Subject: Six-axis arms for college workshops, tender outline

We equip technical colleges and plan to buy 300 small six-axis industrial arms a year at a fixed tender price. Trainees will use them to load lathes and mills, polish parts and do simple assembly.

Each arm must carry 7 kg, gripper included, and reach 707 mm from its vertical turning axis to the wrist centre. It should repeat to 0.05 mm, turn through at least 300° at the base, and move its first three axes at 280°/s or more. It will meet coolant spray and polishing dust, so we ask for IP65. Two people with a small hoist will install it: 70 kg at most.

It stands on our existing pedestals, whose tops are 350 × 280 mm, on four M12 bolts at 275 × 220 mm. Our grippers have a 50 mm spigot 3 mm high, eight M4 screws and two 5 mm dowels, all on a 62 mm circle. They need air at 0.5 to 0.7 MPa and four 24 V signals, brought to the elbow. The control cabinet stands apart, is bought separately and supplies 220 V for 2,550 W of motors in all.

Beginners will make mistakes. The arm must hold its load when power fails. If an axis runs into the end of its travel at full speed, cheap parts may be spoilt but no housing may break. College technicians should be able to change any motor with the base left bolted down. Wearing parts should be catalogue items, since we tender for spares separately.

Our ceiling is €8,500 per arm without the cabinet. As machine builders with a machining shop, you told us that tooling must stay under €100,000 in all and that assembly is by hand at benches. Please plan within that.

Regards,
Equipment Purchasing, Technical Colleges Agency

# The design

**What the arm has to lift**

1. *Lengths.* The upper arm is 350 mm. The wrist centre lies 357.5 mm along and 49 mm above the elbow axis. Stretched, that gives 350 + √(357.5² + 49²) = 711 mm. The shoulder axis J2 crosses the turning axis J1, so all of this counts as reach. The tool face lies 165 mm further on, at 876 mm.

2. *Worst load.* The arm is stretched out level. The payload asks 7 × 9.81 × 0.876 = 60 Nm of J2. The links, estimated at 11.9, 6, 4.7 and 3.6 kg from upper arm to wrist, add about 100 Nm, so J2 must hold about 160 Nm. J3 must hold about 65 Nm.

**Precision without backlash**

3. *Reducers.* One arc minute of backlash in a planetary gearbox is 0.25 mm at 876 mm, five times the repeatability asked for. Strain-wave units have practically none, and bring their own crossed-roller output bearing.

4. *J2 drive.* A size 25 unit allows 113 Nm on average, too little for 160 Nm. Size 32 allows 217 Nm. A 750 W motor (2.4 Nm) gives 2.4 × 80 × 0.75 = 144 Nm, also too little. A 1,000 W motor (3.2 Nm) gives 190 Nm.

5. *The other drives.*

| Axis | Motor | Reducer | Rated / peak |
|---|---|---|---|
| J1 | 750 W | size 32, 80:1 | 145 / 395 Nm |
| J2 | 1,000 W | size 32, 80:1 | 190 / 395 Nm |
| J3 | 400 W | size 25, 80:1 | 95 / 178 Nm |
| J4 | 200 W | size 20, 50:1 | 24 / 73 Nm |
| J5 | 100 W | size 17, 100:1 | 24 / 70 Nm |
| J6 | 100 W | size 14, 50:1 | 7 / 23 Nm |

J5 needs 7 × 9.81 × 0.165 = 11 Nm for the payload and about 2 Nm for the wrist. J3's belt steps down 25:20, which raises the 400 W motor's torque at the joint from 76 to 95 Nm. Every motor has a spring-applied brake for power failure.

**Motors beside the joints, leads through them**

6. *Belts at J1 to J5.* In line, the J2 reducer and motor need 46 + 145 = 191 mm, but the hub is 114 mm wide. So the motor lies across the shoulder's foot, 167.5 mm below J2, and a 15 mm wide HTD belt with 5 mm pitch climbs inside one cheek. Peak torque pulls the belt with 395 / (80 × 0.75) / 0.0318 = 207 N, of 268 N allowed. J6 has room for a direct drive.

7. *Forked joints at J2, J3 and J5.* In a one-sided J2 or J3 the drive's input fills the reducer's bore and the leads must go outside, into coolant and trainees' hands. A fork has a second side. There a hollow stub shaft carries a ball bearing and passes the leads, through 58, 50 and 42 mm.

8. *J1's bore.* Twelve leads make a bundle 26 mm across. With its protective sleeve, a size 25 reducer leaves 24 mm and size 32 leaves 31 mm. J1 therefore shares J2's reducer size, which also helps the price.

9. *Twist.* J1 turns 170° either way. A straight run of 220 mm from the base's floor to the turntable would twist by 170 / 0.22 = 770°/m, while robot cable is rated at 360°/m. The leads therefore run on in a free coil of 50 mm radius. With about 750 mm free, the twist is 170 / 0.75 = 227°/m. J4 has a similar coil in the forearm's root.

**Stops that are meant to be spoilt**

10. *J2 and J3.* A steel pin runs in a groove of the hub and meets a block of soft aluminium. J2's peak torque presses with 395 / 0.073 = 5.4 kN on a 12 × 12 mm shank, or 38 MPa, well under the 120 MPa at which it upsets. A full-speed crash of an estimated 245 J shortens it by about 11 mm.

11. *J1 and J5.* J1's lug meets a polyurethane bush on an 18 mm structural steel pin, which bends in a crash. J5 carries little energy, so a polyurethane pad is enough.

**Castings that 300 a year can pay for**

12. *Links.* Pressure dies for this many housings would overrun the tooling limit, and milling hollow links from solid would overrun the price. Sand-cast A356 needs only patterns and core boxes. It asks for draft (1.1°), cored hollows and 2 mm of stock on machined faces.

13. *Fewer patterns.* One shoulder cover and one forearm cover each fit both sides.

14. *The elbow's way in.* The elbow sits inside a fork, so the upper arm's drive cheek unbolts. Four M8 screws at 30 Nm clamp with about 19 kN each: 4 × 19 × 0.15 × 44 mm = 500 Nm by friction, against an estimated 258 Nm.

**Keeping spray out**

15. Lip seals close all six rotating joints. Gaskets, O-rings or flange sealant close the fixed ones. The covers' feet lie where their screws can't press on them, so soft sponge fills those gaps.

**Making**

- Links, turntable dish and covers: sand-cast A356, then machined. Links are painted red, base and covers black, and the dish is hard anodised.
- Stub shafts, J2 spigot and tool flange: turned C45. Wrist cone: turned 6061.
- Pulleys: turned 6061 with milled teeth.
- Connector plate, J4 ring and J2 motor plate: milled 6061. The J2 plate also carries its motor's heat into the shoulder.
- Other motor plates, lids and pulley discs: laser-cut mild steel.
- Gaskets: die-cut rubber or sponge.
- Bought: motors, reducers, belts, bearings, seals, sockets, leads and screws.

**Assembly**

1. Fit the stop pin, J1 reducer, seal and turntable dish to the base.
2. Put the J2 motor into the shoulder. Thread the leads up through J1, tie them to the dish and plug in J2's, then bolt the shoulder to the dish from its deck. Fit the J1 belt and motor from below.
3. Lower the upper arm, with its J2 reducer, into the fork. Push in stub shaft and spigot, then fit the belt.
4. Slide the elbow, with its J3 and J4 reducers and the J4 motor, onto its stub shaft. Bolt on the drive cheek with the J3 motor.
5. Bolt on the forearm through its crotch. Add wrist, J5 drive, J6 drive, cone and tool flange.
6. Thread the other leads on through the arm and tie them, tension the belts, close the covers and set the zeros with a 3 mm blade in the joint slots.

**Check against the brief**

- 7 kg at 707 mm: met; 711 mm, with 190 Nm rated against 160 Nm. A heat run has to confirm that J2's motor keeps this rating inside the closed shoulder. A load centred 100 mm ahead of the tool face adds 7 Nm, which brings J5 to about 20 of its 24 Nm. Sideways, J6's 7 Nm lets the load's centre lie 100 mm off its axis.
- 280°/s on the first three axes: met; 320, 360 and 360°/s. J3's motor then turns at 6,000 rpm.
- 300° at the base: met, 340°.
- 0.05 mm and IP65: to be tested.
- 220 V and 2,550 W: met; 750 + 1,000 + 400 + 200 + 2 × 100 = 2,550 W.
- 70 kg: met on an estimate of 60 kg, to be weighed.
- Pedestal: met; the foot is about 310 × 250 mm, with the bolt pattern asked for.
- Gripper interface, air and signals: met; a 50 mm recess 4 mm deep, eight M4 threads and two 5 mm dowel holes on a 62 mm circle, with an air union and a socket for the four signals on top of the elbow.
- Holding at power failure: brakes fitted, to be tested.
- Crash at the end of travel: missed at J4; to be tested at J1, J2, J3 and J5. J4 and J6 have only software limits. J6 has no stop to hit and no leads inside. An overrun of J4 would tear the 220 V leads inside it, so it needs a hard stop with a cheap part that yields, and may lose some travel. The J4 ring has only 7.5 mm of metal beside its seal, so the stop must stand outside the 69 mm radius that the forearm's corners sweep. Its place, the force at which it yields and the hold of the ring's four M4 screws have to be worked out.
- Motor change with the base bolted down: missed at J1, whose motor comes out downward. The base must grow taller, so that the motor, now 2 mm above the bottom plate, can sink out of its belt and leave through a larger opening behind the connector plate. The motor's screws must be in reach, the plate's leads slack enough to swing it aside, and the base's strength worked out anew. J2's needs a hoist to lift the arm off the base. J3's comes out with the drive cheek, while the forearm is held up; the hoist must do this, since 6 + 4.7 + 3.6 = 14 kg could drop. Met at the other three: J4's leaves through the elbow's rear opening, J5's through the forearm's side and J6's through the wrist's front.
- Catalogue spares: met for ball bearings and belts. J1 and J3 have belts 15 mm wide, as at J2, since 12 mm ones would have to be cut to width, and J1's would pull 204 N of only 214 N allowed, instead of 268 N. J3's pulleys stand 3 mm beyond their shafts to make room. Missed for the narrow lip seals, made to size, and the five hollow reducers, ordered with short inputs. Catalogue seals and reducers would need wider joints: would the agency tender for these to our drawings?
- 300 a year: sand casting suits 300 × 15 = 4,500 castings; the hours for machining and assembly have to be worked out.
- €8,500 and €100,000 of tooling: not costed. Before release, all parts and labour must be priced, and all tooling: the 13 patterns with their core boxes, the gasket dies and the fixtures. Sand casting and shared covers serve both; the shared reducer size serves the price.

Trade-offs, and points still open before release:

- Size 32 has its full catalogue life at 153 Nm, so long work at full stretch shortens J2's.
- The reducers' short lengths must be confirmed with the supplier.
- A damaged lead is renewed by drawing it through every joint on its way.
- Lead life in the coils needs the cable maker's confirmation.
- The first castings of the shoulder and of the shoulder and elbow covers should be sectioned for voids.

The model below still has the low base with its small rear opening and no stop at J4. Both changes reach into castings, so its release waits for them.

design.py (build123d, millimetres) builds the pieces and their assembly, and ends with product, the parts list, where each made piece names the folder of its shop programs. Its other words: bodies: what moves as one, the first standing still; joins: how the copies of a body hold; joints: a tree, each at 0 in the pose drawn; couples: gears, screws, belts and cables; cables: drawn only; order: each copy with the way it comes from, and how far; show: about six seconds of the product at work; stands: false if it is held, hung or bolted down; mounted: what a wall, door or bench holds; carries: the load of its use; yearly: how many are made in a year; spec: the ratings, loads, sizes and flows of such a product; drives: what moves each axis; tools: tool points with their payload. Part 1 of 4:

FILE: design.py
"""Six-axis industrial arm: 7 kg payload, 707 mm reach, all drives enclosed."""
import math
from collections import defaultdict, namedtuple
from functools import cache

from build123d import *


# ---------------------------------------------------------------- axes
J2_HEIGHT, ARM_LENGTH, ELBOW_OFFSET, FOREARM_LENGTH, WRIST_LENGTH = 449, 350, 49, 357.5, 165

# ---------------------------------------------------------------- shop sizes
STOCK, DRAFT = 2, math.tan(math.radians(1.1))  # on castings
LEAD_IN, PILOT_PLAY, SHAFT_PLAY, PRESS, JOINT_GAP = 0.5, 0.04, 0.02, 0.02, 1
EDGE_BREAK = 0.3  # milled on the cut edges that a hand meets, and not drawn
GASKET, SQUEEZED = 1, 0.8
SPONGE, SPONGE_SQUEEZED = 4, 2.7  # under the covers' feet: 26 to 39% squeeze over the play of their screws, for about 30 N
CORD, GROOVE_WIDTH, GROOVE_DEPTH = 1.5, 2, 1.2  # O-rings
RIM_SPONGE, GASKET_SPACER = 3, (3.2, 6, 2)  # under the shallow forearm covers: squeezed by a third, to a steel ring at each screw
SEAL_PRESS, WASHER, SEAL_WASHERS = 0.3, 1, {3: (3.1, 6.4, 1), 5: (5.7, 9, 1), 10: (10.7, 16, 1.5)}
Port = namedtuple("Port", "thread stem flats seat")
VENT_PORT, USER_PORT, SPOT_FACE = Port(8, 8, 13, 16), Port(12, 16, 14, 18), 1.5  # M8 vents; M12 x 1 bulkhead unions and panel socket
ZERO_KEY = 3  # at an axis's zero a blade of this thickness drops into a slot on both sides of the joint
PITCH = {3: 0.5, 4: 0.7, 5: 0.8, 6: 1, 8: 1.25, 10: 1.5, 12: 1}
CLEARANCE = {3: 3.4, 4: 4.5, 5: 5.5, 6: 6.6, 8: 9, 10: 11}
CAP_HEAD = {3: (5.5, 3, 2.5), 4: (7, 4, 3), 5: (8.5, 5, 4), 6: (10, 6, 5), 8: (13, 8, 6), 10: (16, 10, 8)}  # ISO 4762: across, high, key
BUTTON_HEAD = {3: (5.7, 1.65, 2), 4: (7.6, 2.2, 2.5), 5: (9.5, 2.75, 3), 6: (10.5, 3.3, 4), 8: (14, 4.4, 5)}  # ISO 7380
PLAIN_WASHERS = {5: (5.3, 10, 1), 8: (8.4, 16, 1.6)}  # ISO 7089
LOCK_WASHER = (4.3, 8, 1.5)  # DIN 6798 A, M4
PULL_THREADS = {10: (6, 10), 16: (8, 16), 20: (10, 18)}  # ISO 8735: size and depth of the thread by which a dowel is drawn


def polar(radius, angle, about=(0, 0)):
    return about[0] + radius * math.cos(math.radians(angle)), about[1] + radius * math.sin(math.radians(angle))


def circle_of(count, d, first=0):
    return [polar(d / 2, first + 360 * k / count) for k in range(count)]


def corners(u, v, about=(0, 0)):
    return [(about[0] + a * u, about[1] + b * v) for a, b in ((1, 1), (-1, 1), (-1, -1), (1, -1))]


# ---------------------------------------------------------------- drives
Motor = namedtuple("Motor", "watts frame pilot circle screw flange shaft reach key key_length end_screw stator brake encoder grams")
M750 = Motor(750, 80, 70, 90, 6, 8, 19, 35, 6, 22, 6, 86, 28, 20, 2800)
M1000 = M750._replace(watts=1000, stator=97, grams=3200)
M400 = Motor(400, 60, 50, 70, 5, 7, 14, 30, 5, 18, 5, 70, 28, 20, 1550)
M200 = Motor(200, 60, 50, 70, 5, 7, 14, 30, 5, 18, 5, 52, 28, 20, 1200)
M100 = Motor(100, 40, 30, 46, 4, 6, 8, 25, 2, 12, 3, 52, 26, 18, 650)
MOTOR_PILOT, SHAFT_COLLAR, KEY_END, KEY_SUNK = 2.5, 4, 2, 0.6
Plug = namedtuple("Plug", "name sold side size face rear", defaults=(None,))  # each has a mating face of its own, so that none fits another's socket
POWER_PLUG = Plug("Power plug", "3 phases, earth and brake pair, 250 V 20 A", 1, (10, 18, 16), (15, 13))
WRIST_PLUG = Plug("Wrist power plug", "3 phases, earth and brake pair, 250 V 5 A", 1, (9, 10, 18), (7, 15))  # passes the J4 sleeve beside a lead
ENCODER_PLUG = Plug("Encoder plug", "6 poles and shield, 30 V 1 A", -1, (8, 8, 14), (5, 9))  # passes it beside three
# The J3 motor lies in a tunnel, so its sockets are on its rear face, so far above and beside the shaft, and its plugs stand out into the cable cheek
REAR_POWER_PLUG = Plug("Rear power plug", "3 phases, earth and brake pair, 250 V 10 A", 0, (22, 20, 14), (17, 11), (16, -2))
REAR_ENCODER_PLUG = Plug("Rear encoder plug", ENCODER_PLUG.sold, 0, (18, 12, 8), (9, 5), (13, 15))
PLUG_APART, PLUG_SUNK, PLUG_STROKE, ENCODER_CAP = 7, 8, 5, 64

# Diameters, bores and bolt circles are those of hollow-shaft catalogue units, ordered with a short input shaft; the lengths are estimated
Reducer = namedtuple("Reducer", "size d hub bore screw outer inner neck ring pilot pilot_height grams")
R32 = Reducer(32, 142, 110, 36, 5, 132, 100, 22, 24, 116, 3, 3150)
R25 = Reducer(25, 110, 85, 29, 4, 102, 77, 18, 17, 90, 3, 1650)
R20 = Reducer(20, 90, 70, 21, 3, 84, 62, 19, 14, 74, 3, 980)
R17 = Reducer(17, 80, 60, 19, 3, 74, 54, 16, 10, 64, 3, 650)
OUTER_SCREWS, INNER_SCREWS, INPUT_SCREWS = 12, 16, 4
INPUT_WALL, INPUT_PROUD, INPUT_SUNK, INPUT_FLANGE = 7, 2.5, 0.5, 2.5

# pulley, wheel: teeth at the motor and at the reducer; face: the teeth's length; run_out: a groove for the cutter between teeth and rim
# At peak torque the belts of J1, J2 and J3 pull 204, 207 and 149 N, of 268 N allowed.
Belt = namedtuple("Belt", "pitch pulley wheel teeth width face run_out", defaults=(0,))
BELT1, BELT2, BELT3 = Belt(5, 40, 40, 82, 15, 16.5), Belt(5, 40, 40, 107, 15, 15, 0.8), Belt(5, 20, 25, 99, 15, 16.5)
BELT4, BELT5 = Belt(5, 25, 25, 45, 9, 10.2), Belt(3, 40, 40, 125, 6, 7.2)
Groove = namedtuple("Groove", "pitch_line depth root tip back")  # the pitch line over the tips; depth, root and tip radius; the belt's back
HTD, FLANK_ANGLE = {5: Groove(0.57, 2.16, 1.56, 0.48, 1.7), 3: Groove(0.38, 1.28, 0.91, 0.3, 1.2)}, 7  # pulley grooves for 5M and 3M belts
PULLEY_FLANGE, PULLEY_PROUD, PULLEY_RECESS = 1.5, 0.3, 1.5
TENSION, SHORT_TENSION = 2, 1.5  # travel of the motor plates, either way; the shorter at J2 and J3


def centres(belt):
    span, step = (belt.teeth - (belt.pulley + belt.wheel) / 2) * belt.pitch / 2, (belt.wheel - belt.pulley) * belt.pitch / (2 * math.pi)
    return span - step ** 2 / (2 * span)


def length_of(reducer):
    return reducer.neck + reducer.ring


def input_end(reducer):
    return length_of(reducer) + reducer.pilot_height + INPUT_PROUD


# The cable side of a forked joint: half the hub's width, bearing, seal, stub shaft and hard stop
# The stop pin runs in a groove of the hub. At J5 (2 J) it meets a polyurethane pad; at J2 and J3 a block of soft aluminium, whose shank (crush: width, length) bears
# the drive's peak torque, and is upset at 120 MPa by a crash at full speed, reach and load: 245 J in 11 mm with 33 kN at J2, 66 J in 6 mm with 15 kN at J3.
Support = namedtuple("Support", "hub bore outside width seal pilot seat flange thick circle screw way pin pin_length pin_radius pin_angle groove depth swing crush")
SUPPORT2 = Support(57, 70, 90, 10, 8, 72, 67, 96, 5, 85, 5, 58, 20, 45, 73, 235, 22, 13, (-100, 100), (12, 24))
SUPPORT3 = Support(61, 60, 78, 10, 8, 62, 70, 84, 4, 74, 4, 50, 16, 40, 61, 180, 18, 11, (-60, 120), (7, 16))
SUPPORT5 = Support(43, 50, 65, 7, 6, 66, 60, 84, 4, 77, 3, 42, 10, 24, 42, 180, 12, 9, (-115, 115), None)
STUB_SCREWS, STOP_BEYOND, PIN_BOSS_WALL = 6, 1, 8
CRUSH_TAIL, CRUSH_PLAY = 8, 0.4  # degrees of the groove that the block's tail fills, and its play across it
STUB_FLOAT = 0.3  # a stub shaft centres itself in its bearing; its screws go in once the reducer's side is bolted
SHAFT_CAP = 7  # keeps the harness off the inner end of the J2 and J3 input shafts

# The harness: bend radius in diameters; the trunk is two layers of five cables
BEND, LAYER, COLUMN = 3.4, 2.4, 5.5
J1_BUNDLE, J4_BUNDLE = (10, 4), 4  # on these axes the leads lie in a round bundle: the radii of its rings
# Each bundle leaves its axis in three bends and runs on in a free coil, which opens and closes as the joint turns
# A bend: its way across the bundle, its angle and radius, its advance along the axis, and the degrees by which the leads are laid round each other
Bend = namedtuple("Bend", "toward angle radius advance lay", defaults=(0, 0))
J1_COIL = [Bend(0, 45, 32), Bend(90, 90, 32), Bend(135, 90, 34, -5), Bend(135, 450, 50, -85, 110)]
J4_COIL = [Bend(0, 45, 23), Bend(90, 90, 20), Bend(135, 90, 20, 3), Bend(135, 540, 30, 16.5)]
J1_COIL_AT, J4_COIL_AT = 66, 153  # where the bundles leave their axes: above the floor, and ahead of J3
# The J6 pair winds round J5 in a flat spiral over the stub shaft, one lead on the other: its bends, and where it starts
J5_COIL, J5_COIL_AT = [Bend(90, 90, 24), Bend(90, 90, 39), Bend(90, 180, 27)], (8, 73.5, -31)
# A tie with a screw eye: the loop's width and height, a little under its bundle's, and how far the bundle's middle lies above the eye's seat
Tie = namedtuple("Tie", "wide high lift")
BASE_TIE, TRUNK_TIE, PAIR_TIE, ELBOW_TIE, WRIST_TIE = Tie(3.8, 37, 21), Tie(26, 8, 6.7), Tie(8.6, 4.4, 5), Tie(8, 21, -10), Tie(8, 19, 0)
FOREARM_TIE = PAIR_TIE._replace(high=8.6, lift=7)  # round the J6 pair and the J5 pair on top of it
TIE_STRAP, TIE_EYE = (4.8, 1.2), (9, 2)
# ---------------------------------------------------------------- base: origin on the floor, under J1
COLUMN_RADIUS, BASE_TOP, BASE_WALL = 118, 264, 8
FOOT_REAR, FOOT_HALF, FOOT_THICK, FOOT_PAD, FOOT_RELIEF = -180, 125, 18, 56, 1.5
FOOT_HOLES = [(x, y) for x in (FOOT_REAR + 15, FOOT_HALF - 15) for y in (15 - FOOT_HALF, FOOT_HALF - 15)]
FOOT_DOWELS = [(FOOT_REAR + 42, 15 - FOOT_HALF), (FOOT_REAR + 42, FOOT_HALF - 15)]
BOX_REAR, BOX_HALF, BOX_TOP, BOX_BLEND, BOX_CORNER = 175, 84, 222, 20, 13
BOX_STOCK, PANEL_STEP = 3, 34  # the back as cast stands out so far at the parting, and is milled down to this height
BULKHEAD, J1_OUTPUT, J1_TEETH_END = (193, 207), 218, 23
J1_SEAT = J1_OUTPUT - R32.neck
J1_MOTOR, J1_PLATE = (-centres(BELT1), 0), 6
J1_MOTOR_FACE = J1_OUTPUT - input_end(R32) - PULLEY_FLANGE - J1_TEETH_END
J1_SLOTS = corners(18, 55)
J1_SEAL = (215, 226, 7)
# The turntable's lug meets a ductile pin behind the column. Its bush takes a bump at peak torque; a crash at full speed, reach and load (173 J)
# bends it by 25 degrees above its socket, with 18 kN at most, and it is then changed
J1_STOP, J1_PIN, J1_PIN_PRESS, J1_PIN_SUNK, J1_PIN_NECK, J1_BUFFER = (-131, 0), 18, 0.05, 44, 14, (20, 20)
J1_SOCKET, J1_BOSS = 240, 40  # the socket's mouth above the floor, and its boss
BESIDE_MOTOR, BASE_TIE_X, BASE_LUGS, BASE_EARTH = 66, -50, 128, (0, -95)
BASE_LUG = (5, 1.5)  # radii at the screw and beyond the wall: the lugs for ties and earth taper to a root thinner than the wall, so they freeze first
BOTTOM_RECESS, BOTTOM_REAR, BOTTOM_PLATE = 6.5, 156, 3
BOTTOM_SCREWS = [polar(116, a) for a in (-125, -90, -54, -18, 18, 54, 90, 125)] + [(-120, 82), (-162, 50), (-162, -50), (-120, -82)]
PANEL_HEIGHT, PANEL, PANEL_WINDOW = 123, (120, 174, 10), (94, 152, 6)
PANEL_CORNER, PANEL_SCREWS = 6, [(y, z) for y in (-54, 54) for z in (-76, 0, 76)]
Socket = namedtuple("Socket", "at flange cutout screws poles")  # heavy-duty bulkhead housings of sizes 16 B and 10 B
POWER_SOCKET = Socket((-26, -30), (43, 113), (35, 82, 4), corners(16, 51.5), (4, 10))
SIGNAL_SOCKET = Socket((26, -11), (43, 93), (35, 65, 4), corners(16, 41.5), (6, 7))
SOCKETS = [POWER_SOCKET, SIGNAL_SOCKET]
SOCKET_BACK, AIR_INLET, EARTH_STUD, BASE_VENT = 14, (8, -67), (0, -14), (-68, 73)
BOARD, BOARD_AT, CELL_AT = (84, 44, 1.6), 51, 7
HATCH, HATCH_AT, HATCH_LID, HATCH_SCREWS = (64, 22, 4), (0, BOARD_AT + CELL_AT), (76, 42, 2), corners(22, 16)  # the cell is changed through it
BOARD_SCREWS, SPACER, SPACER_STUD, HOLDER_PEGS = corners(37, 17), 18, 6, corners(23.25, 6, (0, CELL_AT))[1::2]
BOARD_SPOTS, SOCKET_SPOTS = corners(*BOARD_SCREWS[0], (0, BOARD_AT)), [(s.at[0] + y, s.at[1] + z) for s in SOCKETS for y, z in s.screws]

# ---------------------------------------------------------------- shoulder: origin on J2
BAND_BOTTOM, LEDGE, DECK = BASE_TOP + JOINT_GAP - J2_HEIGHT, -118, -121
HUB_RADIUS, SHOULDER_LAND = 90.5, 92
SHOULDER_CHEEK = [(0, 0, 86), (0, -160, 69)]  # at the cover's land; a contour is a chain of circles (u, v, radius)
DECK_ARCH = [(68, DECK - 70, 70), (-68, DECK - 70, 70)]
SHOULDER_SCREWS = [(68, -102, -6), (79, 0, 0), (0, 79, 90), (-79, 0, 180), (-68, -102, 186)]  # x, z, way of the notch
SHOULDER_SEAT = 101
WELL, WELL_INSIDE = (26, 104), 38  # the way down through each ledge: half width and outer edge under the cover, half width in the cheek
HUMP, HUMP_BLEND = (74, 19, 14), 7  # over the J2 motor: width, height above the deck, corner radius
CHEEK_RELIEF = [(LEDGE, -52), (-58, -66), (-25, -92)]  # z and x where the cheeks' rear edges start to fall away, for the waist when J2 overruns
DISH_BORE, DISH_HUB, DISH_FLOOR, DISH_HEIGHT, DISH_RING = 195, 148, 9, 49, 210
# Four screws go down from the deck through posts into the dish, so the arm is unbolted from outside while the base stays on the floor
DISH_SCREWS, DISH_SCREW, POST, POST_HEAD = corners(76, 36), (10, 70), 20, (26, 17)
DISH_SEAT, POST_ANGLE = DECK - CAP_HEAD[DISH_SCREW[0]][1] - SEAL_WASHERS[DISH_SCREW[0]][2], math.degrees(math.atan2(*DISH_SCREWS[0][::-1]))
DISH_DOWEL, DISH_POCKET, POCKET_SPARE = polar(100, POST_ANGLE), 39, 20.5  # the pockets between the dish's bosses: width, degrees short of each screw
BELT_BAY, TRUNK_BAY, PLUG_BAY = ([polar(94, a + k * half) for k in (-1, 0, 1)] for a, half in ((270, 18), (90, 6), (82, 28)))  # in the rims of dish and shoulder, 20 wide
TRUNK_TIE_AT, J2_TIE_AT = (0, 33), (38, -10)
J2_OUTPUT, J2_MOTOR, J2_MOTOR_FACE, J2_PLATE = 54, (0, -centres(BELT2)), 54, 10
J2_SEAL, SPIGOT, SPIGOT_PLAY, SPIGOT_FLANGE, SPIGOT_WEB = (110, 145, 10), 118, 0.12, (144, 5), 10
J2_PLATE_SEAT = (43, 72, -179, -129)  # on each side of the motor, from x to x and z to z; it also takes the motor's heat
BAND_PLUGS, PLUG, PLUG_SLOPE = [(-62, -138), (62, -138)], 16, 32
JACKS, JACK_SCREW, JACK_PEG = [(-44, -77), (44, -77)], (5, 25), (8, 28)  # two screws push pegs of the J2 motor plate down, to 125 N in each span of the belt
JACK_PEGS = [(x, BAND_PLUGS[0][1]) for x, _ in JACKS]
PLUG_FREE, PLUG_WALL, PLUG_LENGTH, PLUG_LEAD = 16.8, 2.2, 10, 1
DRIVER_HOLE, PLUG_FLOOR = 14, math.sqrt(COLUMN_RADIUS ** 2 - BAND_PLUGS[0][0] ** 2) - PLUG_LENGTH
BREATHER_ANGLE, BREATHER_HEIGHT = -44, -152
OVAL, OVAL_AT, OVAL_FACE, OVAL_BLEND, OVAL_SCREWS = (25, 14, 2), -54, 129, 2.5, [(-16, 0), (16, 0)]
OVAL_OUTLINE = [(OVAL[0] - 8, 0, 8), (0, OVAL[1] - 30, 30), (8 - OVAL[0], 0, 8), (0, 30 - OVAL[1], 30)]
OVAL_PORT = 18  # for checking the belt
STRIP, STRIP_AT, STRIP_SCREWS = (12, 50, 4), 46, [(0, -20), (0, 20)]
CLAMP_SPAN, CLAMP_HEIGHT, CLAMP_WIDTH, CLAMP_SHEET, CLAMP_SCREWS = 34, 14, 12, 1.5, 27
GROMMET_WINDOW = (26, 7.8)  # squeezes the trunk of 27 x 9
SHOULDER_CLAMP, ARM_CLAMP = (0, -86, 72), (-1, 245, 73)  # x, z, seat

# ---------------------------------------------------------------- upper arm: origin on J2
ARM_LEDGE, ARM_LAND, ARM_COVER, ARM_REAR, ARM_FRONT, ARM_WALL = 169, 96, 117, -78, 22, 6
ARM_INSIDE = SUPPORT3.hub + JOINT_GAP
J3_AT = (0, ARM_LENGTH)
ARM_CHEEK = [(*J3_AT, -ARM_REAR), (ARM_REAR + 20, 150, 20), (ARM_FRONT - 20, 150, 20), (ARM_FRONT + 50, 190, -50), (14, 292, 55)]
WAIST = [(40, 76, 54), (58, 68, 54), (76, 51, 54), (95, 36, 57), (113, 27, 69), (132, 24, 85), (151, 22, 99), (ARM_LEDGE + STOCK, ARM_FRONT, 108)]  # z, front, half width
ARM_SCREWS = [(20.5, 209, -20), (64.5, 305, -8), (0, 422.5, 90), (-72.5, 305, 180), (-72.5, 209, 180)]
ARM_SEAT = 107
BRIDGE, BRIDGE_RADIUS = (-28, 161), 49
CHEEK_TIP, CHEEK_BOSS = 110, 100  # the near cheek unbolts to let the elbow in
J3_MOTOR = (BRIDGE[0], ARM_LENGTH - math.sqrt(centres(BELT3) ** 2 - BRIDGE[0] ** 2))
J3_OUTPUT, J3_WEB, J3_PLATE, J3_SEAL = 54, 8, 10, (85, 115, 8)
J3_MOTOR_FACE = ARM_INSIDE - J3_PLATE
J3_SLOTS, J3_MOTOR_TURN = [(-26.5, 14.7), (26.5, 14.7)], 135
TUNNEL, TUNNEL_MOUTH = (71, 16), 20  # for the J3 motor: flats and corner radius, and how deep it is milled for plate and flange
CHEEK_SEAT, CHEEK_COUNTERBORE, BRIDGE_BLEND = 68, 14, 8
CHEEK_SCREW, CHEEK_HOLE, CHEEK_THREAD = (8, 20), 8.4, 16  # class 12.9 at 30 Nm in ISO 273 fine holes: they hold the cheek by friction
CHEEK_SCREW_BOSS = (16, 24)  # across and deep: keeps the lower threads blind inside the waist
CHEEK_LOW, CHEEK_HIGH, CHEEK_DOWELS = ([(BRIDGE[0] - x, z), (BRIDGE[0] + x, z)] for x, z in ((33, 130), (31, 190), (41, 145)))

# ---------------------------------------------------------------- elbow: origin on J3
ELBOW_HALF, ELBOW_FRONT, ELBOW_TOP, ELBOW_WALL = 50, 130, 140, 5
ELBOW_SIDE = [(0, 0, 83), (104, -31, -25), (150, 4, 10), (150, 78, 10), (77, 130, 10), (-46, 116, 24), (-78, 49, -8)]
SLANT_ANGLE, SLANT = 40, 89  # the rear cover's seat, and its distance from J3
ELBOW_SCREWS = [(a, y, math.copysign(90, y)) for a in (2, 92) for y in (-43, 43)]
ELBOW_SEAT = SLANT + 7
EYE_ANGLE, EYE_RADIUS, EYE_FACE, EYE, POINTER = 42, 98, 54, (24, 7), 1.5
POINTER_PIN = polar(EYE_RADIUS - 8, EYE_ANGLE)
USER_PORTS, PORT_LEVEL = [(38, 38), (57, 38)], ELBOW_TOP - 1  # air and signals for the tool
LIFTING_POINT = (72, -39)  # a screw shuts it
ELBOW_TIE_AT, ELBOW_TIE_SEAT = (-3.5, 4), 54  # seen through the rear opening
RING, RING_CORNER, RING_SCREWS = (100, 110, 19), 12, corners(39, 44)
J4_AT, J4_MOTOR = (0, ELBOW_OFFSET), (0, ELBOW_OFFSET + centres(BELT4))
J4_OUTPUT, J4_MOTOR_FACE, J4_PLATE, J4_SEAL = 152, 61.7, 5, (70, 85, 8)
J4_SLOTS = [(-36, 0), (36, 0)]

# ---------------------------------------------------------------- forearm and wrist: origin on J5
FOREARM_REAR = FOREARM_LENGTH - ELBOW_FRONT - RING[2] - JOINT_GAP
FOREARM_LAND, FOREARM_COVER, FOREARM_SEAT, CROTCH, ROOT_WEB = 72, 83, 77, 88, 6
FOREARM_SIDE = [(0, 0, RING[1] / 2), (-142, 0, RING[1] / 2)]
FOREARM_SCREWS = [(x, z, math.copysign(90, z)) for x in (0, -71, -142) for z in (-50.5, 50.5)]
ROOT_INSIDE = FOREARM_LENGTH - J4_OUTPUT - ROOT_WEB
END_CAP = (72, 9)  # closes the way to the J4 screws, flush with the crotch
J5_OUTPUT, J5_WEB, J5_MOTOR, J5_MOTOR_FACE, J5_PLATE, J5_SEAL = 34.5, 6, (-centres(BELT5), 0), 49.4, 4, (60, 68, 4)
J5_SLOTS = [(0, -31), (0, 31)]
CROTCH_BEVEL = (9, 17)  # the crotch's middle stays flat for the end cap
FOREARM_TIE_AT, FOREARM_FLOOR, TIE_POST, TIE_POST_AT = (-85, -28), 52.5, (5, 8, 65, 5), (-12, 0)  # the post's thread, flats, length and stud
TIE_COLLAR, BESIDE_POST, FOREARM_LUG = 5, 7.6, 6  # the wrist's tie lies on a collar between two washers, with a lead on each side
WRIST_RADIUS, WRIST_FLAT, WRIST_FRONT = 51, 82, 110
CONE, CONE_FRONT = (100, 84), 158
ADAPTER, ADAPTER_PILOT, ADAPTER_CIRCLE, ADAPTER_SCREWS = 90, 66, 78, 6
J6_MOTOR_FACE, J6_SEAT, J6_OUTPUT, J6_SEAL = 102, 119, 146, (40, 52, 5)
J6_INPUT_SEAL, J6_INPUT_SEAL_AT, CONE_FLOOR = (18, 30, 6), 108, 153
J6_FLANGE, J6_BODY, J6_PILOT, J6_HUB, J6_CIRCLE, J6_SCREWS = (70, 8), 56, 48, 36, 64, 8
TOOL, TOOL_RECESS, TOOL_CIRCLE, TOOL_SCREWS = 72, (50, 4), 62, circle_of(6, 27, 30)
COVER_WALL = 3.5

# ================================================================ sketches and features
# A side is where a tool comes from: its two directions across, and the way out.
SIDES = {
    "+X": ((0, 1, 0), (0, 0, 1), (1, 0, 0)), "-X": ((0, 1, 0), (0, 0, 1), (-1, 0, 0)),
    "+Y": ((1, 0, 0), (0, 0, 1), (0, 1, 0)), "-Y": ((1, 0, 0), (0, 0, 1), (0, -1, 0)),
    "+Z": ((1, 0, 0), (0, 1, 0), (0, 0, 1)), "-Z": ((1, 0, 0), (0, 1, 0), (0, 0, -1)),
    "slant": tuple(tuple(Vector(v).rotate(Axis.Y, -SLANT_ANGLE)) for v in ((1, 0, 0), (0, 1, 0), (0, 0, 1))),
    "breather": ((*polar(1, BREATHER_ANGLE + 90), 0), (0, 0, 1), (*polar(1, BREATHER_ANGLE), 0)),
}
CENTRE, FAR = [(0, 0)], 500

# A machined feature, from top down to bottom as seen from its side. Kinds: face (a rectangle, size = the cutter), bore, seat
# (a fitting bore with a lead-in), deep (one out of an end mill's reach), round (about a boss), spot, drill, ream, tap, slot, arc, recess.
# inside: the hole or boss that is there.
Cut = namedtuple("Cut", "name kind side top bottom size spots inside", defaults=(CENTRE, 0))


def plane(side, out=0):
    u, v, way = map(Vector, SIDES[side])
    return Plane(way * out, u, u.cross(v))


def on(side, out=0, at=(0, 0), turn=0):
    """A place on a side, with z pointing out of it."""
    u, v, way = map(Vector, SIDES[side])
    return Plane(u * at[0] + v * at[1] + way * out, u, way).location * Rot(0, 0, turn)


def shifted(spots, by=(0, 0)):
    return [(s[0] + by[0], s[1] + by[1]) for s in spots]


def tangents(chain, grow=0):
    """For each circle of a chain (anticlockwise; hollow ones have a negative radius): where its arc starts, its middle, its end, its radius."""
    ways = [math.degrees(math.atan2(b[1] - a[1], b[0] - a[0]) - math.acos((a[2] - b[2]) / math.dist(a[:2], b[:2]))) for a, b in zip(chain, [*chain[1:], chain[0]])]
    arcs = []
    for k, (u, v, radius) in enumerate(chain):
        sweep = (ways[k] - ways[k - 1]) % 360 - (360 if radius < 0 else 0)
        arcs.append((*(polar(radius + grow, ways[k - 1] + sweep * f, (u, v)) for f in (0, 0.5, 1)), radius + grow))
    return arcs


def contour(chain, grow=0):
    arcs = tangents(chain, grow)
    with BuildSketch() as sketch:
        with BuildLine():
            for k, (start, middle, end, _) in enumerate(arcs):
                Line(arcs[k - 1][2], start)
                ThreePointArc(start, middle, end)
        make_face()
    return sketch.face()


def oblong(width, height, radius, about=(0, 0)):
    return [(*c, radius) for c in corners(width / 2 - radius, height / 2 - radius, about)]


def polygon(points, radius=0, sharp=()):
    with BuildSketch() as sketch:
        with BuildLine():
            Polyline(*points, close=True)
        make_face()
        if radius:
            fillet([v for v in sketch.vertices() if all(math.dist((v.X, v.Y), points[k]) > 0.01 for k in sharp)], radius)
    return sketch.face()


def prism(face, side, low, high):
    return Solid.extrude(plane(side, low) * face, Vector(SIDES[side][2]) * (high - low))


def tapered(chain, side, *levels):
    """A contour that grows or shrinks from level to level: (out, grow)."""
    return Solid.make_loft([(plane(side, out) * contour(chain, grow)).outer_wire() for out, grow in levels], ruled=True)


def rod(side, d, low, high, at=(0, 0), draft=0):
    where = Plane(on(side, low, at))
    return Solid.make_cone(d / 2 + draft * (high - low), d / 2, high - low, where) if draft else Solid.make_cylinder(d / 2, high - low, where)


def block(x=(-FAR, FAR), y=(-FAR, FAR), z=(-FAR, FAR), radius=0):
    box = Solid.make_box(*(abs(b - a) for a, b in (x, y, z)), Plane((min(x), min(y), min(z))))
    return box.fillet(radius, box.edges()) if radius else box


def cup(d, floor, top):
    """A cored pocket about z, with a round corner at its floor."""
    pocket = rod("+Z", d, floor, top)
    return pocket.fillet(3, pocket.faces().sort_by(Axis.Z)[0].edges())


def section(points):
    """Half the section of a round piece: (radius, z)."""
    return Plane.XZ * polygon(points)


def cutter(cut):
    """The solids that a machined feature takes away."""
    r, deep = cut.size / 2, cut.top - cut.bottom
    if cut.kind in ("face", "slot", "arc", "recess"):
        with BuildSketch() as sketch:
            if cut.kind == "face":
                (u0, v0), (u1, v1) = cut.spots
                with Locations(((u0 + u1) / 2, (v0 + v1) / 2)):
                    RectangleRounded(u1 - u0, v1 - v0, r)
            elif cut.kind == "slot":
                add([contour([(*a, r), (*b, r)]) for a, b in cut.spots])
            elif cut.kind == "arc":
                SlotArc(Edge.make_three_point_arc(*cut.spots), cut.size)
            else:
                add(contour(cut.spots))
        return [prism(face, cut.side, cut.bottom, cut.top) for face in sketch.faces()]
    if cut.kind == "tap":
        core, drilled = r - PITCH[cut.size] / 2, deep + 2 * PITCH[cut.size]
        half = [(0, 0), (r, 0), (r, -deep), (core, -deep), (core, -drilled), (0, -drilled - 0.6 * core)]
    elif cut.kind == "ream":
        half = [(0, 0), (r, 0), (r, -deep), (r - 0.1, -deep), (r - 0.1, -deep - 1), (0, -deep - 1 - 0.6 * (r - 0.1))]
    elif cut.kind == "seat":
        half = [(0, 0), (r + LEAD_IN, 0), (r, -LEAD_IN), (r, -deep), (0, -deep)]
    else:
        boss = cut.inside / 2 if cut.kind == "round" else 0
        half = [(boss, 0), (r, 0), (r, -deep), (boss, -deep)]
    hole = Solid.revolve(section(half), 360, Axis.Z)
    return [on(cut.side, cut.top, at) * hole for at in cut.spots]


def machine(cuts):
    """Takes the machined features out of the part that is being built."""
    for cut in cuts:
        add(cutter(cut), mode=Mode.SUBTRACT, clean=False)


def notches(screws):
    return [((u, v), polar(10, way, (u, v))) for u, v, way in screws]


def slots(spots, way, travel=TENSION):
    return [(polar(-travel, way, at), polar(travel, way, at)) for at in spots]


def zero_slot(side, top, deep, inner, outer, way, about=(0, 0)):
    return Cut("zero slot", "slot", side, top, top - deep, ZERO_KEY, [(polar(outer + ZERO_KEY, way, about), polar(inner + ZERO_KEY / 2, way, about))])


def tie_screw(tie, at=(0, 0), way=0):
    return polar(tie.wide / 2 + 10, way, at)


def tie_cuts(side, seat, spots):
    return [Cut("cable tie seats", "spot", side, seat + STOCK + 1, seat, 12, spots), Cut("cable tie screws", "tap", side, seat, seat - 8, 4, spots)]


def stop_contacts(s):
    """The angles in the hub at which the stop pin meets its pads or blocks."""
    return s.pin_angle - s.swing[1] - STOP_BEYOND, s.pin_angle - s.swing[0] + STOP_BEYOND


def crush_angle(s):
    """From the pin, as it meets a crush block, to the near end of the block's tail."""
    wide, long = s.crush
    chord = s.pin / 2 + long + math.sqrt((s.groove - CRUSH_PLAY) ** 2 - wide ** 2) / 2
    return 2 * math.degrees(math.asin(chord / 2 / s.pin_radius))


def stop_pads(s):
    """The ends and the middle of the groove in which a stop pin runs."""
    spare = crush_angle(s) + CRUSH_TAIL if s.crush else math.degrees((s.pin + s.groove) / 2 / s.pin_radius)
    first, last = stop_contacts(s)
    return [polar(s.pin_radius, a) for a in (first - spare, (first + last) / 2, last + spare)]


def bearing_floor(s):
    return s.hub - s.seal - s.width - LEAD_IN


def pin_foot(s):
    return s.hub - s.depth + 1


def pin_boss(s, at=(0, 0)):
    return rod("+Y", s.pin + 2 * PIN_BOSS_WALL, s.seat, pin_foot(s) + s.pin_length, polar(s.pin_radius, s.pin_angle, at))


def ring_recess(d):
    return d + 2 * (LEAD_IN + GROOVE_WIDTH)


def sealed_seat(name, side, top, bottom, d, spots=CENTRE, inside=0):  # with an O-ring in its mouth
    return [Cut("O-ring recess", "bore", side, top, top - GROOVE_DEPTH, ring_recess(d), spots, inside), Cut(name, "seat", side, top - GROOVE_DEPTH, bottom, d, spots, inside)]


def fitting_cuts(name, port, side, skin, spots):
    return [Cut(name, "spot", side, skin + 1, skin - SPOT_FACE, port.seat, spots), Cut(name, "tap", side, skin - SPOT_FACE, skin - 15, port.thread, spots)]


def bearing_cuts(s):
    return [Cut("bearing and seal seat", "seat", "+Y", s.hub, bearing_floor(s), s.outside - PRESS, CENTRE, s.outside - 9),
            Cut("bearing shoulder", "bore", "+Y", bearing_floor(s), bearing_floor(s) - 6, s.outside - 4, CENTRE, s.outside - 9),
            Cut("stop groove", "arc", "+Y", s.hub, s.hub - s.depth, s.groove, stop_pads(s))]


def stub_cuts(s, at=(0, 0)):
    return [Cut("stub shaft face", "bore", "+Y", s.seat + STOCK + 1, s.seat, s.flange + 2, [at], s.pilot - 5),
            *sealed_seat("stub shaft pilot", "+Y", s.seat, s.hub - STOCK, s.pilot, [at], s.pilot - 5),
            Cut("stub shaft screws", "tap", "+Y", s.seat, s.hub - STOCK - 1, s.screw, shifted(circle_of(STUB_SCREWS, s.circle, 30), at)),
            Cut("stop pin", "ream", "+Y", pin_foot(s) + s.pin_length + 2 * STOCK, s.hub - STOCK, s.pin - PRESS, [polar(s.pin_radius, s.pin_angle, at)])]


def clamp_spots(clamp, way=0):
    return [polar(r, way, clamp[:2]) for r in (-CLAMP_SCREWS, CLAMP_SCREWS)]


def clamp_cuts(clamp, way=0):
    return [Cut("cable clamp pad", "slot", "+Y", clamp[2] + STOCK + 1, clamp[2], 14, [clamp_spots(clamp, way)]),
            Cut("cable clamp screws", "tap", "+Y", clamp[2], clamp[2] - 5.5, 3, clamp_spots(clamp, way))]


def clamp_pad(clamp, way=0):
    return prism(contour([(*at, 6) for at in clamp_spots(clamp, way)]), "+Y", clamp[2] - 4, clamp[2] + STOCK)


def pilot(d):
    return d - PILOT_PLAY


# ================================================================ base
def bottom_opening(grow=0):
    half, radius = BOX_HALF - BASE_WALL, COLUMN_RADIUS - BASE_WALL
    chain = [(0, 0, radius), (-92, half + 30, -30), (12 - BOTTOM_REAR, half - 12, 12), (12 - BOTTOM_REAR, 12 - half, 12), (-92, -half - 30, -30)]
    return [(u, v, r + grow) for u, v, r in chain]


@cache
def base_skin():
    wide = FOOT_HALF + 30
    with BuildPart() as skin:
        box = oblong(BOX_REAR + BOX_STOCK, BOX_TOP + 40, 18, (-(BOX_REAR + BOX_STOCK) / 2, BOX_TOP / 2 - 20))
        add(tapered(box, "+Y", (-BOX_HALF, BOX_HALF * DRAFT), (BOX_HALF, -BOX_HALF * DRAFT)))
        fillet([e for f in skin.faces().filter_by(Plane.XZ) for e in f.edges()], BOX_CORNER)
        add(rod("+Z", 2 * COLUMN_RADIUS, -50, BASE_TOP + 10).rotate(Axis.Z, -45))
        split(bisect_by=Plane.XY.offset(5))
        fillet([e for e in skin.edges() if 6 < (e @ 0.5).Z < BOX_TOP + 5 and (e @ 0.5).X < 0 and all(abs(math.hypot((e @ t).X, (e @ t).Y) - COLUMN_RADIUS) < 0.01 for t in (0.2, 0.8))], BOX_BLEND)
        add(prism(polygon([(-wide, -10), (wide, -10), (wide, FOOT_THICK + (FOOT_HALF - wide) * DRAFT), (-wide, FOOT_THICK + (FOOT_HALF + wide) * DRAFT)]), "+X", FOOT_REAR - 30, wide))
        fillet([e for f in skin.faces() for w in f.inner_wires() for e in w.edges()], 9)
        add(prism(contour([(*J1_STOP, J1_BOSS / 2), (-100, 0, 28)]), "+Z", BOX_TOP - 4, J1_SOCKET + STOCK))  # holds the J1 stop pin
        lean = FOOT_HALF * DRAFT
        add(prism(polygon([(FOOT_REAR - lean, 0), (FOOT_HALF + lean, 0), (FOOT_HALF, FOOT_HALF), (FOOT_REAR, FOOT_HALF)], 4, (0, 1)), "+Z", -20, FAR), mode=Mode.INTERSECT)
        add(prism(polygon([(0, -STOCK - lean), (FOOT_HALF + 1, -STOCK), (FOOT_HALF + 1, BASE_TOP + STOCK), (0, BASE_TOP + STOCK + lean)]), "+X", -FAR, FAR), mode=Mode.INTERSECT)
        mirror(about=Plane.XZ)
    return skin.part


BASE_WINDOW = oblong(*PANEL_WINDOW, (0, PANEL_HEIGHT))
BASE_TIE_SCREWS = [tie_screw(BASE_TIE, (BASE_TIE_X, k * BESIDE_MOTOR), k * 90) for k in (-1, 1)]


@cache
def base_room():
    half = BOX_HALF - BASE_WALL
    with BuildPart() as room:
        add(prism(contour(bottom_opening()), "+Z", -10, BULKHEAD[0]))
        fillet(room.faces().sort_by(Axis.Z)[-1].edges(), 3)
        add(block((BASE_WALL + 2 - BOX_REAR, -60), (-half, half), (FOOT_THICK, BOX_TOP - BASE_WALL), 9) - rod("+Z", 2 * COLUMN_RADIUS, BULKHEAD[0] - 4, FAR))
        add([block((J1_MOTOR[0] - 27, J1_MOTOR[0] + 27), (k * 47, k * (half + 6)), (J1_MOTOR_FACE + J1_PLATE - STOCK, J1_MOTOR_FACE + J1_PLATE + 13), 3) for k in (-1, 1)], mode=Mode.SUBTRACT)
        add([rod("-X", 11, BOX_REAR - 14, BOX_REAR, at) for at in shifted(PANEL_SCREWS, (0, PANEL_HEIGHT))], mode=Mode.SUBTRACT)
        add([prism(contour([(x, y, BASE_LUG[0]), (1.3 * x, 1.3 * y, BASE_LUG[1])]), "+Z", BASE_LUGS - STOCK, BASE_LUGS + 9) for x, y in (*BASE_TIE_SCREWS, BASE_EARTH)], mode=Mode.SUBTRACT)
        add(Pos(*J1_STOP) * cup(J1_BOSS, J1_SOCKET - J1_PIN_SUNK - 10, BOX_TOP), mode=Mode.SUBTRACT)
        add(cup(2 * (COLUMN_RADIUS - BASE_WALL), BULKHEAD[1], BASE_TOP + 10))
        add(rod("+Z", R32.hub, BULKHEAD[0] - 1, BULKHEAD[1] + 1))
        add(prism(contour(BASE_WINDOW, -STOCK), "-X", BOX_REAR - 20, BOX_REAR + 10))
    return room.part


BASE_CUTS = [
    Cut("foot", "face", "-Z", 5, 0, 80, [(FOOT_REAR - 45, -FOOT_HALF - 20), (FOOT_HALF + 45, FOOT_HALF + 20)]),
    Cut("relief along the foot", "face", "-Z", 0, -FOOT_RELIEF, 80, [(FOOT_REAR - 45, FOOT_PAD - FOOT_HALF), (FOOT_HALF + 45, FOOT_HALF - FOOT_PAD)]),
    Cut("relief across the foot", "face", "-Z", 0, -FOOT_RELIEF, 80, [(FOOT_REAR + FOOT_PAD, -FOOT_HALF - 45), (FOOT_HALF - FOOT_PAD, FOOT_HALF + 45)]),
    Cut("bottom plate recess", "recess", "-Z", 0, -BOTTOM_RECESS, 20, bottom_opening(12)),
    Cut("reducer seat", "seat", "-Z", -BULKHEAD[0], -J1_SEAT, R32.d, CENTRE, R32.hub),
    Cut("motor plate pads", "slot", "-Z", STOCK - J1_MOTOR_FACE - J1_PLATE, -J1_MOTOR_FACE - J1_PLATE, 10, [((J1_MOTOR[0] - 33, y), (J1_MOTOR[0] + 33, y)) for y in (-59.5, -51, 51, 59.5)]),
    Cut("motor plate screws", "tap", "-Z", -J1_MOTOR_FACE - J1_PLATE, -J1_MOTOR_FACE - J1_PLATE - 16, 6, shifted(J1_SLOTS, J1_MOTOR)),
    Cut("reducer screws", "tap", "-Z", -J1_SEAT, -BULKHEAD[1] - 2, R32.screw, circle_of(OUTER_SCREWS, R32.outer)),
    Cut("bottom plate screws", "tap", "-Z", -BOTTOM_RECESS, -BOTTOM_RECESS - 7.5, 4, BOTTOM_SCREWS),
    *tie_cuts("-Z", -BASE_LUGS, [*BASE_TIE_SCREWS, BASE_EARTH]),
    Cut("floor bolts, M12", "drill", "-Z", 0, -FOOT_THICK - 3, 14, FOOT_HOLES),
    Cut("floor dowels", "ream", "-Z", 0, -FOOT_THICK - 3, 8, FOOT_DOWELS),
    Cut("top", "face", "+Z", BASE_TOP + 5, BASE_TOP, 80, [(-160, -125), (160, 125)]),
    Cut("seal seat", "seat", "+Z", BASE_TOP, BASE_TOP - J1_SEAL[2] - LEAD_IN, J1_SEAL[1], CENTRE, 2 * (COLUMN_RADIUS - BASE_WALL)),
    Cut("reducer opening", "bore", "+Z", BULKHEAD[1], J1_SEAT - 1, R32.pilot, CENTRE, R32.hub),
    Cut("mouth of the stop pin's socket", "spot", "+Z", J1_SOCKET + STOCK + 1, J1_SOCKET, J1_PIN + 4, [J1_STOP]),
    Cut("stop pin", "ream", "+Z", J1_SOCKET, J1_SOCKET - J1_PIN_SUNK, J1_PIN, [J1_STOP]),
    zero_slot("+Z", BASE_TOP, 4, COLUMN_RADIUS - 2, COLUMN_RADIUS, 0),
    Cut("seats for ISO 7089 M12 washers", "spot", "+Z", FOOT_THICK + 2, FOOT_THICK - FOOT_RELIEF, 26, FOOT_HOLES),
    Cut("connector face", "face", "-X", BOX_REAR + 4, BOX_REAR, 80, [(-125, PANEL_STEP), (125, BOX_TOP + 5)]),
    Cut("connector window", "recess", "-X", BOX_REAR, BOX_REAR - BASE_WALL - 4, 10, BASE_WINDOW),
    Cut("connector plate screws", "tap", "-X", BOX_REAR, BOX_REAR - 8.5, 4, shifted(PANEL_SCREWS, (0, PANEL_HEIGHT))),
    Cut("vent", "tap", "-X", BOX_REAR, BOX_REAR - 15, 8, [BASE_VENT]),
]


def make_base():
    with BuildPart() as base:
        add(base_skin())
        add(base_room(), mode=Mode.SUBTRACT)
        machine(BASE_CUTS)
    return base.part


# ================================================================ shoulder
HUMP_SIDE = oblong(HUMP[0], 2 * HUMP[1] + 40, HUMP[2], (0, DECK - 20))


def hump():
    """Across the deck, with a blend into each cheek."""
    half = SUPPORT2.hub + JOINT_GAP - STOCK
    with BuildPart() as body:
        add(prism(contour(HUMP_SIDE), "+Y", -half, half))
        add([prism(contour(HUMP_SIDE, HUMP_BLEND + 2), side, half, half + 4) for side in ("-Y", "+Y")])
        fillet([e for f in body.faces() for w in f.inner_wires() for e in w.edges()], HUMP_BLEND)
        split(bisect_by=Plane.XY.offset(DECK - 1))
    return body.part

@cache
def shoulder_skin():
    inside = SUPPORT2.hub + JOINT_GAP
    lean = (HUB_RADIUS - SHOULDER_CHEEK[0][2]) / (SHOULDER_LAND - inside)
    with BuildPart() as skin:
        add(rod("+Z", 2 * COLUMN_RADIUS, BAND_BOTTOM - STOCK, LEDGE))
        add(prism(contour(DECK_ARCH), "+Y", -FAR, FAR), mode=Mode.INTERSECT)
        fillet([e for e in skin.edges() if e.bounding_box().min.Z > DECK - 30 and math.hypot((e @ 0.5).X, (e @ 0.5).Y) > COLUMN_RADIUS - 0.1], 7)
        for side in ("-Y", "+Y"):
            cheek = tapered(SHOULDER_CHEEK, side, *((y, (SHOULDER_LAND - y) * lean) for y in (inside - STOCK, COLUMN_RADIUS + 2)))
            add(cheek & rod("+Z", 2 * COLUMN_RADIUS, DECK - 20, LEDGE + STOCK))
            add(cheek & block(y=(-SHOULDER_LAND - STOCK, SHOULDER_LAND + STOCK), z=(LEDGE + STOCK, FAR)))
        feet = [e for e in skin.edges().filter_by(GeomType.ELLIPSE) if inside < abs((e @ 0.5).Y) < SHOULDER_LAND and DECK - 3 < (e @ 0.5).Z < DECK]
        fillet(feet, 8)
        add(hump())
        for k in (-1, 1):
            wedges = [plane("+Z", z) * polygon([(x + 4, k * (inside - 4)), (x - 40, k * (inside + 18)), (x - 40, k * (inside - 4))]) for z, x in CHEEK_RELIEF]
            add(Solid.make_loft([wedge.outer_wire() for wedge in wedges], ruled=True), mode=Mode.SUBTRACT)
        # the stop lug of J1, on a foot that flares into the band
        for levels, high, wide in ((((COLUMN_RADIUS - 4, 5), (COLUMN_RADIUS + 2, 0.4), (132, 0)), 23, 22), (((COLUMN_RADIUS, 0.5), (138, 0)), 18, 19)):
            add(tapered(oblong(wide, 2 * high, 2, (0, BAND_BOTTOM)), "+X", *levels) & block(z=(BAND_BOTTOM - STOCK, FAR)))
    return skin.part


@cache
def shoulder_room():
    with BuildPart() as room:
        add(rod("+Z", 2 * (COLUMN_RADIUS - 7), BAND_BOTTOM + 13, LEDGE))
        add(prism(contour(DECK_ARCH, -5), "+Y", -FAR, FAR), mode=Mode.INTERSECT)
        add([rod("-Y", PLUG + 9, PLUG_FLOOR - 7, COLUMN_RADIUS, at) for at in BAND_PLUGS], mode=Mode.SUBTRACT)
        add([rod("+Z", 8, DECK - 10, DECK, at) for at in shifted(STRIP_SCREWS, (STRIP_AT, 0))], mode=Mode.SUBTRACT)
        add(rod("breather", VENT_PORT.seat, COLUMN_RADIUS - 11, COLUMN_RADIUS, (0, BREATHER_HEIGHT)), mode=Mode.SUBTRACT)
        add(rod("+Z", DISH_BORE, BAND_BOTTOM - 10, BAND_BOTTOM + 14))
        add(block((5 - HUMP[0] / 2, HUMP[0] / 2 - 5), (-J2_MOTOR_FACE, J2_MOTOR_FACE), (DECK - 20, DECK + HUMP[1] - 5), HUMP[2] - 5))
        add(block((4 - HUMP[0] / 2, HUMP[0] / 2 - 4), (-J2_MOTOR_FACE - 3, SUPPORT2.seat + 6), (DECK - 12, DECK - 2), 2))  # room for the motor to rise and slacken its belt
        for x, y in DISH_SCREWS:  # each post has a web to the band
            web = prism(contour([(x, y, 4), (1.4 * x, 1.4 * y, 4)]), "+Z", BAND_BOTTOM - STOCK, DECK)
            add([web, rod("+Z", POST, BAND_BOTTOM - STOCK, DECK, (x, y)), Pos(x, y) * cup(POST_HEAD[0], DECK - POST_HEAD[1], DECK)], mode=Mode.SUBTRACT)
        (inner, outer, low, high), (x, y) = J2_PLATE_SEAT, DISH_SCREWS[0]
        for k, at in zip((-1, 1), BAND_PLUGS):  # two walls from deck to rim, each grown onto a post, carry the motor plate
            add(block((k * inner, k * COLUMN_RADIUS), (8 - J2_MOTOR_FACE, 1 - J2_MOTOR_FACE), (low, DECK)), mode=Mode.SUBTRACT)
            add(block((k * inner, k * outer), (2 - J2_MOTOR_FACE, -STOCK - J2_MOTOR_FACE), (low, high)), mode=Mode.SUBTRACT)
            add(rod("-Y", 17, J2_MOTOR_FACE - 15, J2_MOTOR_FACE - 2, at), mode=Mode.SUBTRACT)
            add(block((k * (x - POST / 2 + 1), k * (x + POST - 4)), (7 - J2_MOTOR_FACE, -y - 4), (low, DECK)), mode=Mode.SUBTRACT)
        for side, k, hole in (("-Y", -1, SPIGOT), ("+Y", 1, SUPPORT2.pilot)):
            pocket = prism(contour(SHOULDER_CHEEK, -6), side, SUPPORT2.seat + STOCK, SHOULDER_LAND + 10) & block(z=(LEDGE + STOCK, FAR))
            add(pocket.cut(*(prism(contour([(*a, 5.5), (*b, 5.5)]), side, 0, FAR) for a, b in notches(SHOULDER_SCREWS))))
            add(block((-WELL_INSIDE, WELL_INSIDE), (k * (SUPPORT2.seat + STOCK), k * (SHOULDER_LAND + 3)), (DECK - 10, LEDGE + 5)))
            add(block((-WELL[0], WELL[0]), (k * SHOULDER_LAND, k * WELL[1]), (DECK - 10, LEDGE + 5)))
            add(rod(side, hole - 5, SUPPORT2.hub - 5, SHOULDER_LAND))
        add([clamp_pad(SHOULDER_CLAMP), pin_boss(SUPPORT2)], mode=Mode.SUBTRACT)
    return room.part


def fork_faces(inside, start, end):
    """The two passes of a 20 mm cutter along the inner faces of a fork."""
    return [((k * (inside - 10), start), (k * (inside - 10), end)) for k in (-1, 1)]


DISH_FACE = J2_HEIGHT - J1_OUTPUT - DISH_HEIGHT  # below J2
SHOULDER_CUTS = [
    Cut("underside", "face", "-Z", STOCK - BAND_BOTTOM, -BAND_BOTTOM, 80, [(-160, -125), (180, 125)]),
    Cut("dish pilot", "seat", "-Z", -BAND_BOTTOM, DISH_FACE, J1_SEAL[0], CENTRE, DISH_HUB - 4),
    Cut("dish screws", "drill", "-Z", DISH_FACE, -DECK - 1, CLEARANCE[DISH_SCREW[0]], DISH_SCREWS),
    Cut("dish dowel", "ream", "-Z", DISH_FACE, DISH_FACE - 6, 5.03, [DISH_DOWEL]),
    Cut("jack screws", "tap", "-Z", 5 - DECK, -LEDGE - STOCK - 2, JACK_SCREW[0], JACKS),
    Cut("dish screw seats", "spot", "+Z", DECK + 1, DISH_SEAT, CAP_HEAD[DISH_SCREW[0]][0] + 2, DISH_SCREWS),
    *(Cut(name, "arc", "-Z", DISH_FACE, -BAND_BOTTOM - 15, 20, bay) for name, bay in (("belt bay", BELT_BAY), ("bay for trunk and plugs", PLUG_BAY))),
    Cut("motor plate seats", "slot", "-Z", DISH_FACE, -J2_PLATE_SEAT[3] - 1, 14, [[(k * x, -J2_MOTOR_FACE - 7) for x in (J2_PLATE_SEAT[0] - 8, J2_PLATE_SEAT[1])] for k in (-1, 1)]),
    zero_slot("-Z", -BAND_BOTTOM, 3, COLUMN_RADIUS - 2, 138, 0), zero_slot("-X", HUB_RADIUS + 1, 3.5, -SUPPORT2.hub - 7, -SUPPORT2.hub, 0),
    *(Cut("fork", "slot", side, HUB_RADIUS + 2, -1, 20, fork_faces(SUPPORT2.hub + JOINT_GAP, 105, -HUB_RADIUS - 1)) for side in ("+X", "-X")),
    *(cut for side in ("-Y", "+Y") for cut in (
        Cut("cover land", "face", side, COLUMN_RADIUS + 1, SHOULDER_LAND, 20, [(-110, LEDGE), (110, LEDGE + 21)]),
        Cut("cover land", "face", side, SHOULDER_LAND + STOCK, SHOULDER_LAND, 80, [(-135, LEDGE + 10), (135, 100)]),
        Cut("cover screws", "tap", side, SHOULDER_LAND, SHOULDER_LAND - 10, 4, shifted(SHOULDER_SCREWS)))),
    Cut("spigot face", "bore", "-Y", SUPPORT2.seat + STOCK + 1, SUPPORT2.seat, SPIGOT_FLANGE[0] + 1, CENTRE, SPIGOT - 5),
    *sealed_seat("spigot pilot", "-Y", SUPPORT2.seat, SUPPORT2.hub - STOCK, SPIGOT, CENTRE, SPIGOT - 5),
    Cut("spigot screws", "tap", "-Y", SUPPORT2.seat, SUPPORT2.hub - STOCK - 1, 5, circle_of(OUTER_SCREWS, R32.outer, 15)),
    Cut("plug seats", "spot", "-Y", 106, PLUG_FLOOR, PLUG, BAND_PLUGS),
    Cut("driver holes", "spot", "-Y", PLUG_FLOOR, PLUG_FLOOR - 9, DRIVER_HOLE, BAND_PLUGS),
    Cut("motor plate screws", "tap", "-Y", J2_MOTOR_FACE, J2_MOTOR_FACE - 18, 8, BAND_PLUGS),
    *stub_cuts(SUPPORT2), *clamp_cuts(SHOULDER_CLAMP),
    Cut("strip screws", "tap", "+Z", DECK, DECK - 5.5, 3, shifted(STRIP_SCREWS, (STRIP_AT, 0))),
    *fitting_cuts("breather", VENT_PORT, "breather", COLUMN_RADIUS, [(0, BREATHER_HEIGHT)]),
]


def make_shoulder():
    with BuildPart() as shoulder:
        add(shoulder_skin())
        add(shoulder_room(), mode=Mode.SUBTRACT)
        machine(SHOULDER_CUTS)
    return shoulder.part


def shoulder_dome(wall):
    """The column's round, swelling toward J2 and rolling in over it."""
    with BuildPart() as dome:
        with BuildSketch(Plane.XZ):
            with BuildLine():
                swell = Spline([(r - wall, z) for r, z in ((COLUMN_RADIUS - 3, LEDGE - 30), (COLUMN_RADIUS, LEDGE), (124, -60), (129, 0), (124, 50), (102 - wall, 100))])
                Polyline(swell @ 1, (0, 100), (0, LEDGE - 30), swell @ 0)
            make_face()
        revolve(axis=Axis.Z)
        add(tapered(SHOULDER_CHEEK, "+Y", (SHOULDER_LAND - 30, 3 - wall), (SHOULDER_LAND + 50, -5 - wall)), mode=Mode.INTERSECT)
        fillet([e for e in dome.faces().filter_by(GeomType.REVOLUTION)[0].edges() if (e @ 0.5).Z > LEDGE - 20], 13 - wall)
    return dome.part


COVER_RIM, COVER_FOOT = SQUEEZED - STOCK, SPONGE_SQUEEZED - STOCK  # a cover's cast rim and foot, from the land and the ledge that it will lie on


@cache
def shoulder_cover_skin():
    with BuildPart() as skin:
        add(shoulder_dome(0))
        for out, grow in ((COLUMN_RADIUS, 1.5), (OVAL_FACE + STOCK, 0.3)):
            with BuildSketch(plane("+Y", out)):
                with Locations((0, OVAL_AT)):
                    Ellipse(OVAL[0] + grow, OVAL[1] + grow)
        loft()
        fillet([e for f in skin.faces() for w in f.inner_wires() for e in w.edges()], OVAL_BLEND)
        add([rod("+Y", 9, SHOULDER_LAND - 4, SHOULDER_SEAT + 1, at, 4 * DRAFT) for at in shifted(SHOULDER_SCREWS)])
        add(block(y=(SHOULDER_LAND + COVER_RIM, FAR), z=(LEDGE + COVER_FOOT, FAR)), mode=Mode.INTERSECT)
    return skin.part


def screw_lugs(screws, side, radius):
    return [prism(contour([(*a, radius), (*b, radius)]), side, 0, FAR) for a, b in notches(screws)]


@cache
def shoulder_cover_room():
    with BuildPart() as room:
        add(shoulder_dome(COVER_WALL + 0.5))
        add(screw_lugs(SHOULDER_SCREWS, "+Y", 8.5), mode=Mode.SUBTRACT)
        add(prism(contour([(*at, 6) for at in shifted(OVAL_SCREWS, (0, OVAL_AT))]), "+Y", OVAL_FACE - 12, FAR), mode=Mode.SUBTRACT)
    return room.part


def cover_cuts(land, top, seat, screws, screw, window, foot=None, side="+Y", back="-Y"):
    cuts = [Cut("rim", "face", back, -land - COVER_RIM, -land - SQUEEZED, 80, window),
            Cut("screw holes", "drill", back, -land - SQUEEZED, -seat - 1, CLEARANCE[screw], shifted(screws)),
            Cut("screw notches", "slot", side, top, seat, 10 if screw > 3 else 6, [(b, a) for a, b in notches(screws)])]
    if foot:
        cuts.insert(1, Cut("foot", "slot", back, -land, -foot[1], 20, [[(u, foot[0] + SPONGE_SQUEEZED - 10) for u, _ in window]]))
    return cuts


SHOULDER_COVER_CUTS = [
    *cover_cuts(SHOULDER_LAND, COLUMN_RADIUS + 2, SHOULDER_SEAT, SHOULDER_SCREWS, 4, [(-130, LEDGE - 10), (130, 95)], (LEDGE, COLUMN_RADIUS + 2)),
    Cut("cap face", "face", "+Y", OVAL_FACE + STOCK, OVAL_FACE, 20, [(-38, OVAL_AT - 17), (38, OVAL_AT + 17)]),
    Cut("inspection port", "drill", "+Y", OVAL_FACE, OVAL_FACE - 13, OVAL_PORT, [(0, OVAL_AT)]),
    Cut("cap screws", "tap", "+Y", OVAL_FACE, OVAL_FACE - 8, 3, shifted(OVAL_SCREWS, (0, OVAL_AT))),
]


def make_shoulder_cover():
    with BuildPart() as cover:
        add(shoulder_cover_skin())
        add(shoulder_cover_room(), mode=Mode.SUBTRACT)
        machine(SHOULDER_COVER_CUTS)
    return cover.part


# ================================================================ upper arm
@cache
def waist(wall=0):
    with BuildPart() as body:
        for z, front, half in WAIST:
            x0, x1, y = ARM_REAR + wall, front - wall * (1.3 if z < 100 else 1), half - wall
            side = [(x1, y - x1 * DRAFT * 1.3), (0, y), (x0, y + x0 * DRAFT * 1.3)]
            with BuildSketch(Plane.XY.offset(z)):
                add(polygon(side + [(x, -y) for x, y in side[::-1]], 10 - wall, (1, 4)))
        loft()
    return body.part


def arm_cheek(side):
    return prism(contour(ARM_CHEEK), side, ARM_INSIDE - STOCK, ARM_LAND + STOCK) & block(z=(ARM_LEDGE + STOCK, FAR))


def arm_pocket(side, floor):
    pocket = prism(contour(ARM_CHEEK, -ARM_WALL - 0.5), side, floor, ARM_LAND + 10) & block(z=(ARM_LEDGE + STOCK, FAR))
    return pocket.cut(*screw_lugs(ARM_SCREWS, side, 5.5))


def diamond(flats, radius, about=(0, 0)):
    return [(*polar((flats / 2 - radius) * math.sqrt(2), a, about), radius) for a in (0, 90, 180, 270)]


J3_TUNNEL = diamond(*TUNNEL, J3_MOTOR)


def bridge_blend():
    r, y = BRIDGE_RADIUS + BRIDGE_BLEND, ARM_INSIDE - STOCK - BRIDGE_BLEND
    with BuildPart() as blend:
        with BuildSketch(Plane.XY.shift_origin((BRIDGE[0], 0, 0)).offset(BRIDGE[1])):
            with BuildLine():
                cove = CenterArc((r - 0.1, y + 0.1), BRIDGE_BLEND, 90, 90)
                Polyline(cove @ 0, (BRIDGE_RADIUS - 2, ARM_INSIDE), cove @ 1)
            make_face()
        revolve(axis=Axis((BRIDGE[0], 0, BRIDGE[1]), (0, 1, 0)))
        add(block((ARM_REAR + 0.3, ARM_FRONT - 0.3), z=(BRIDGE[1] - 2, FAR)), mode=Mode.INTERSECT)
    return blend.part
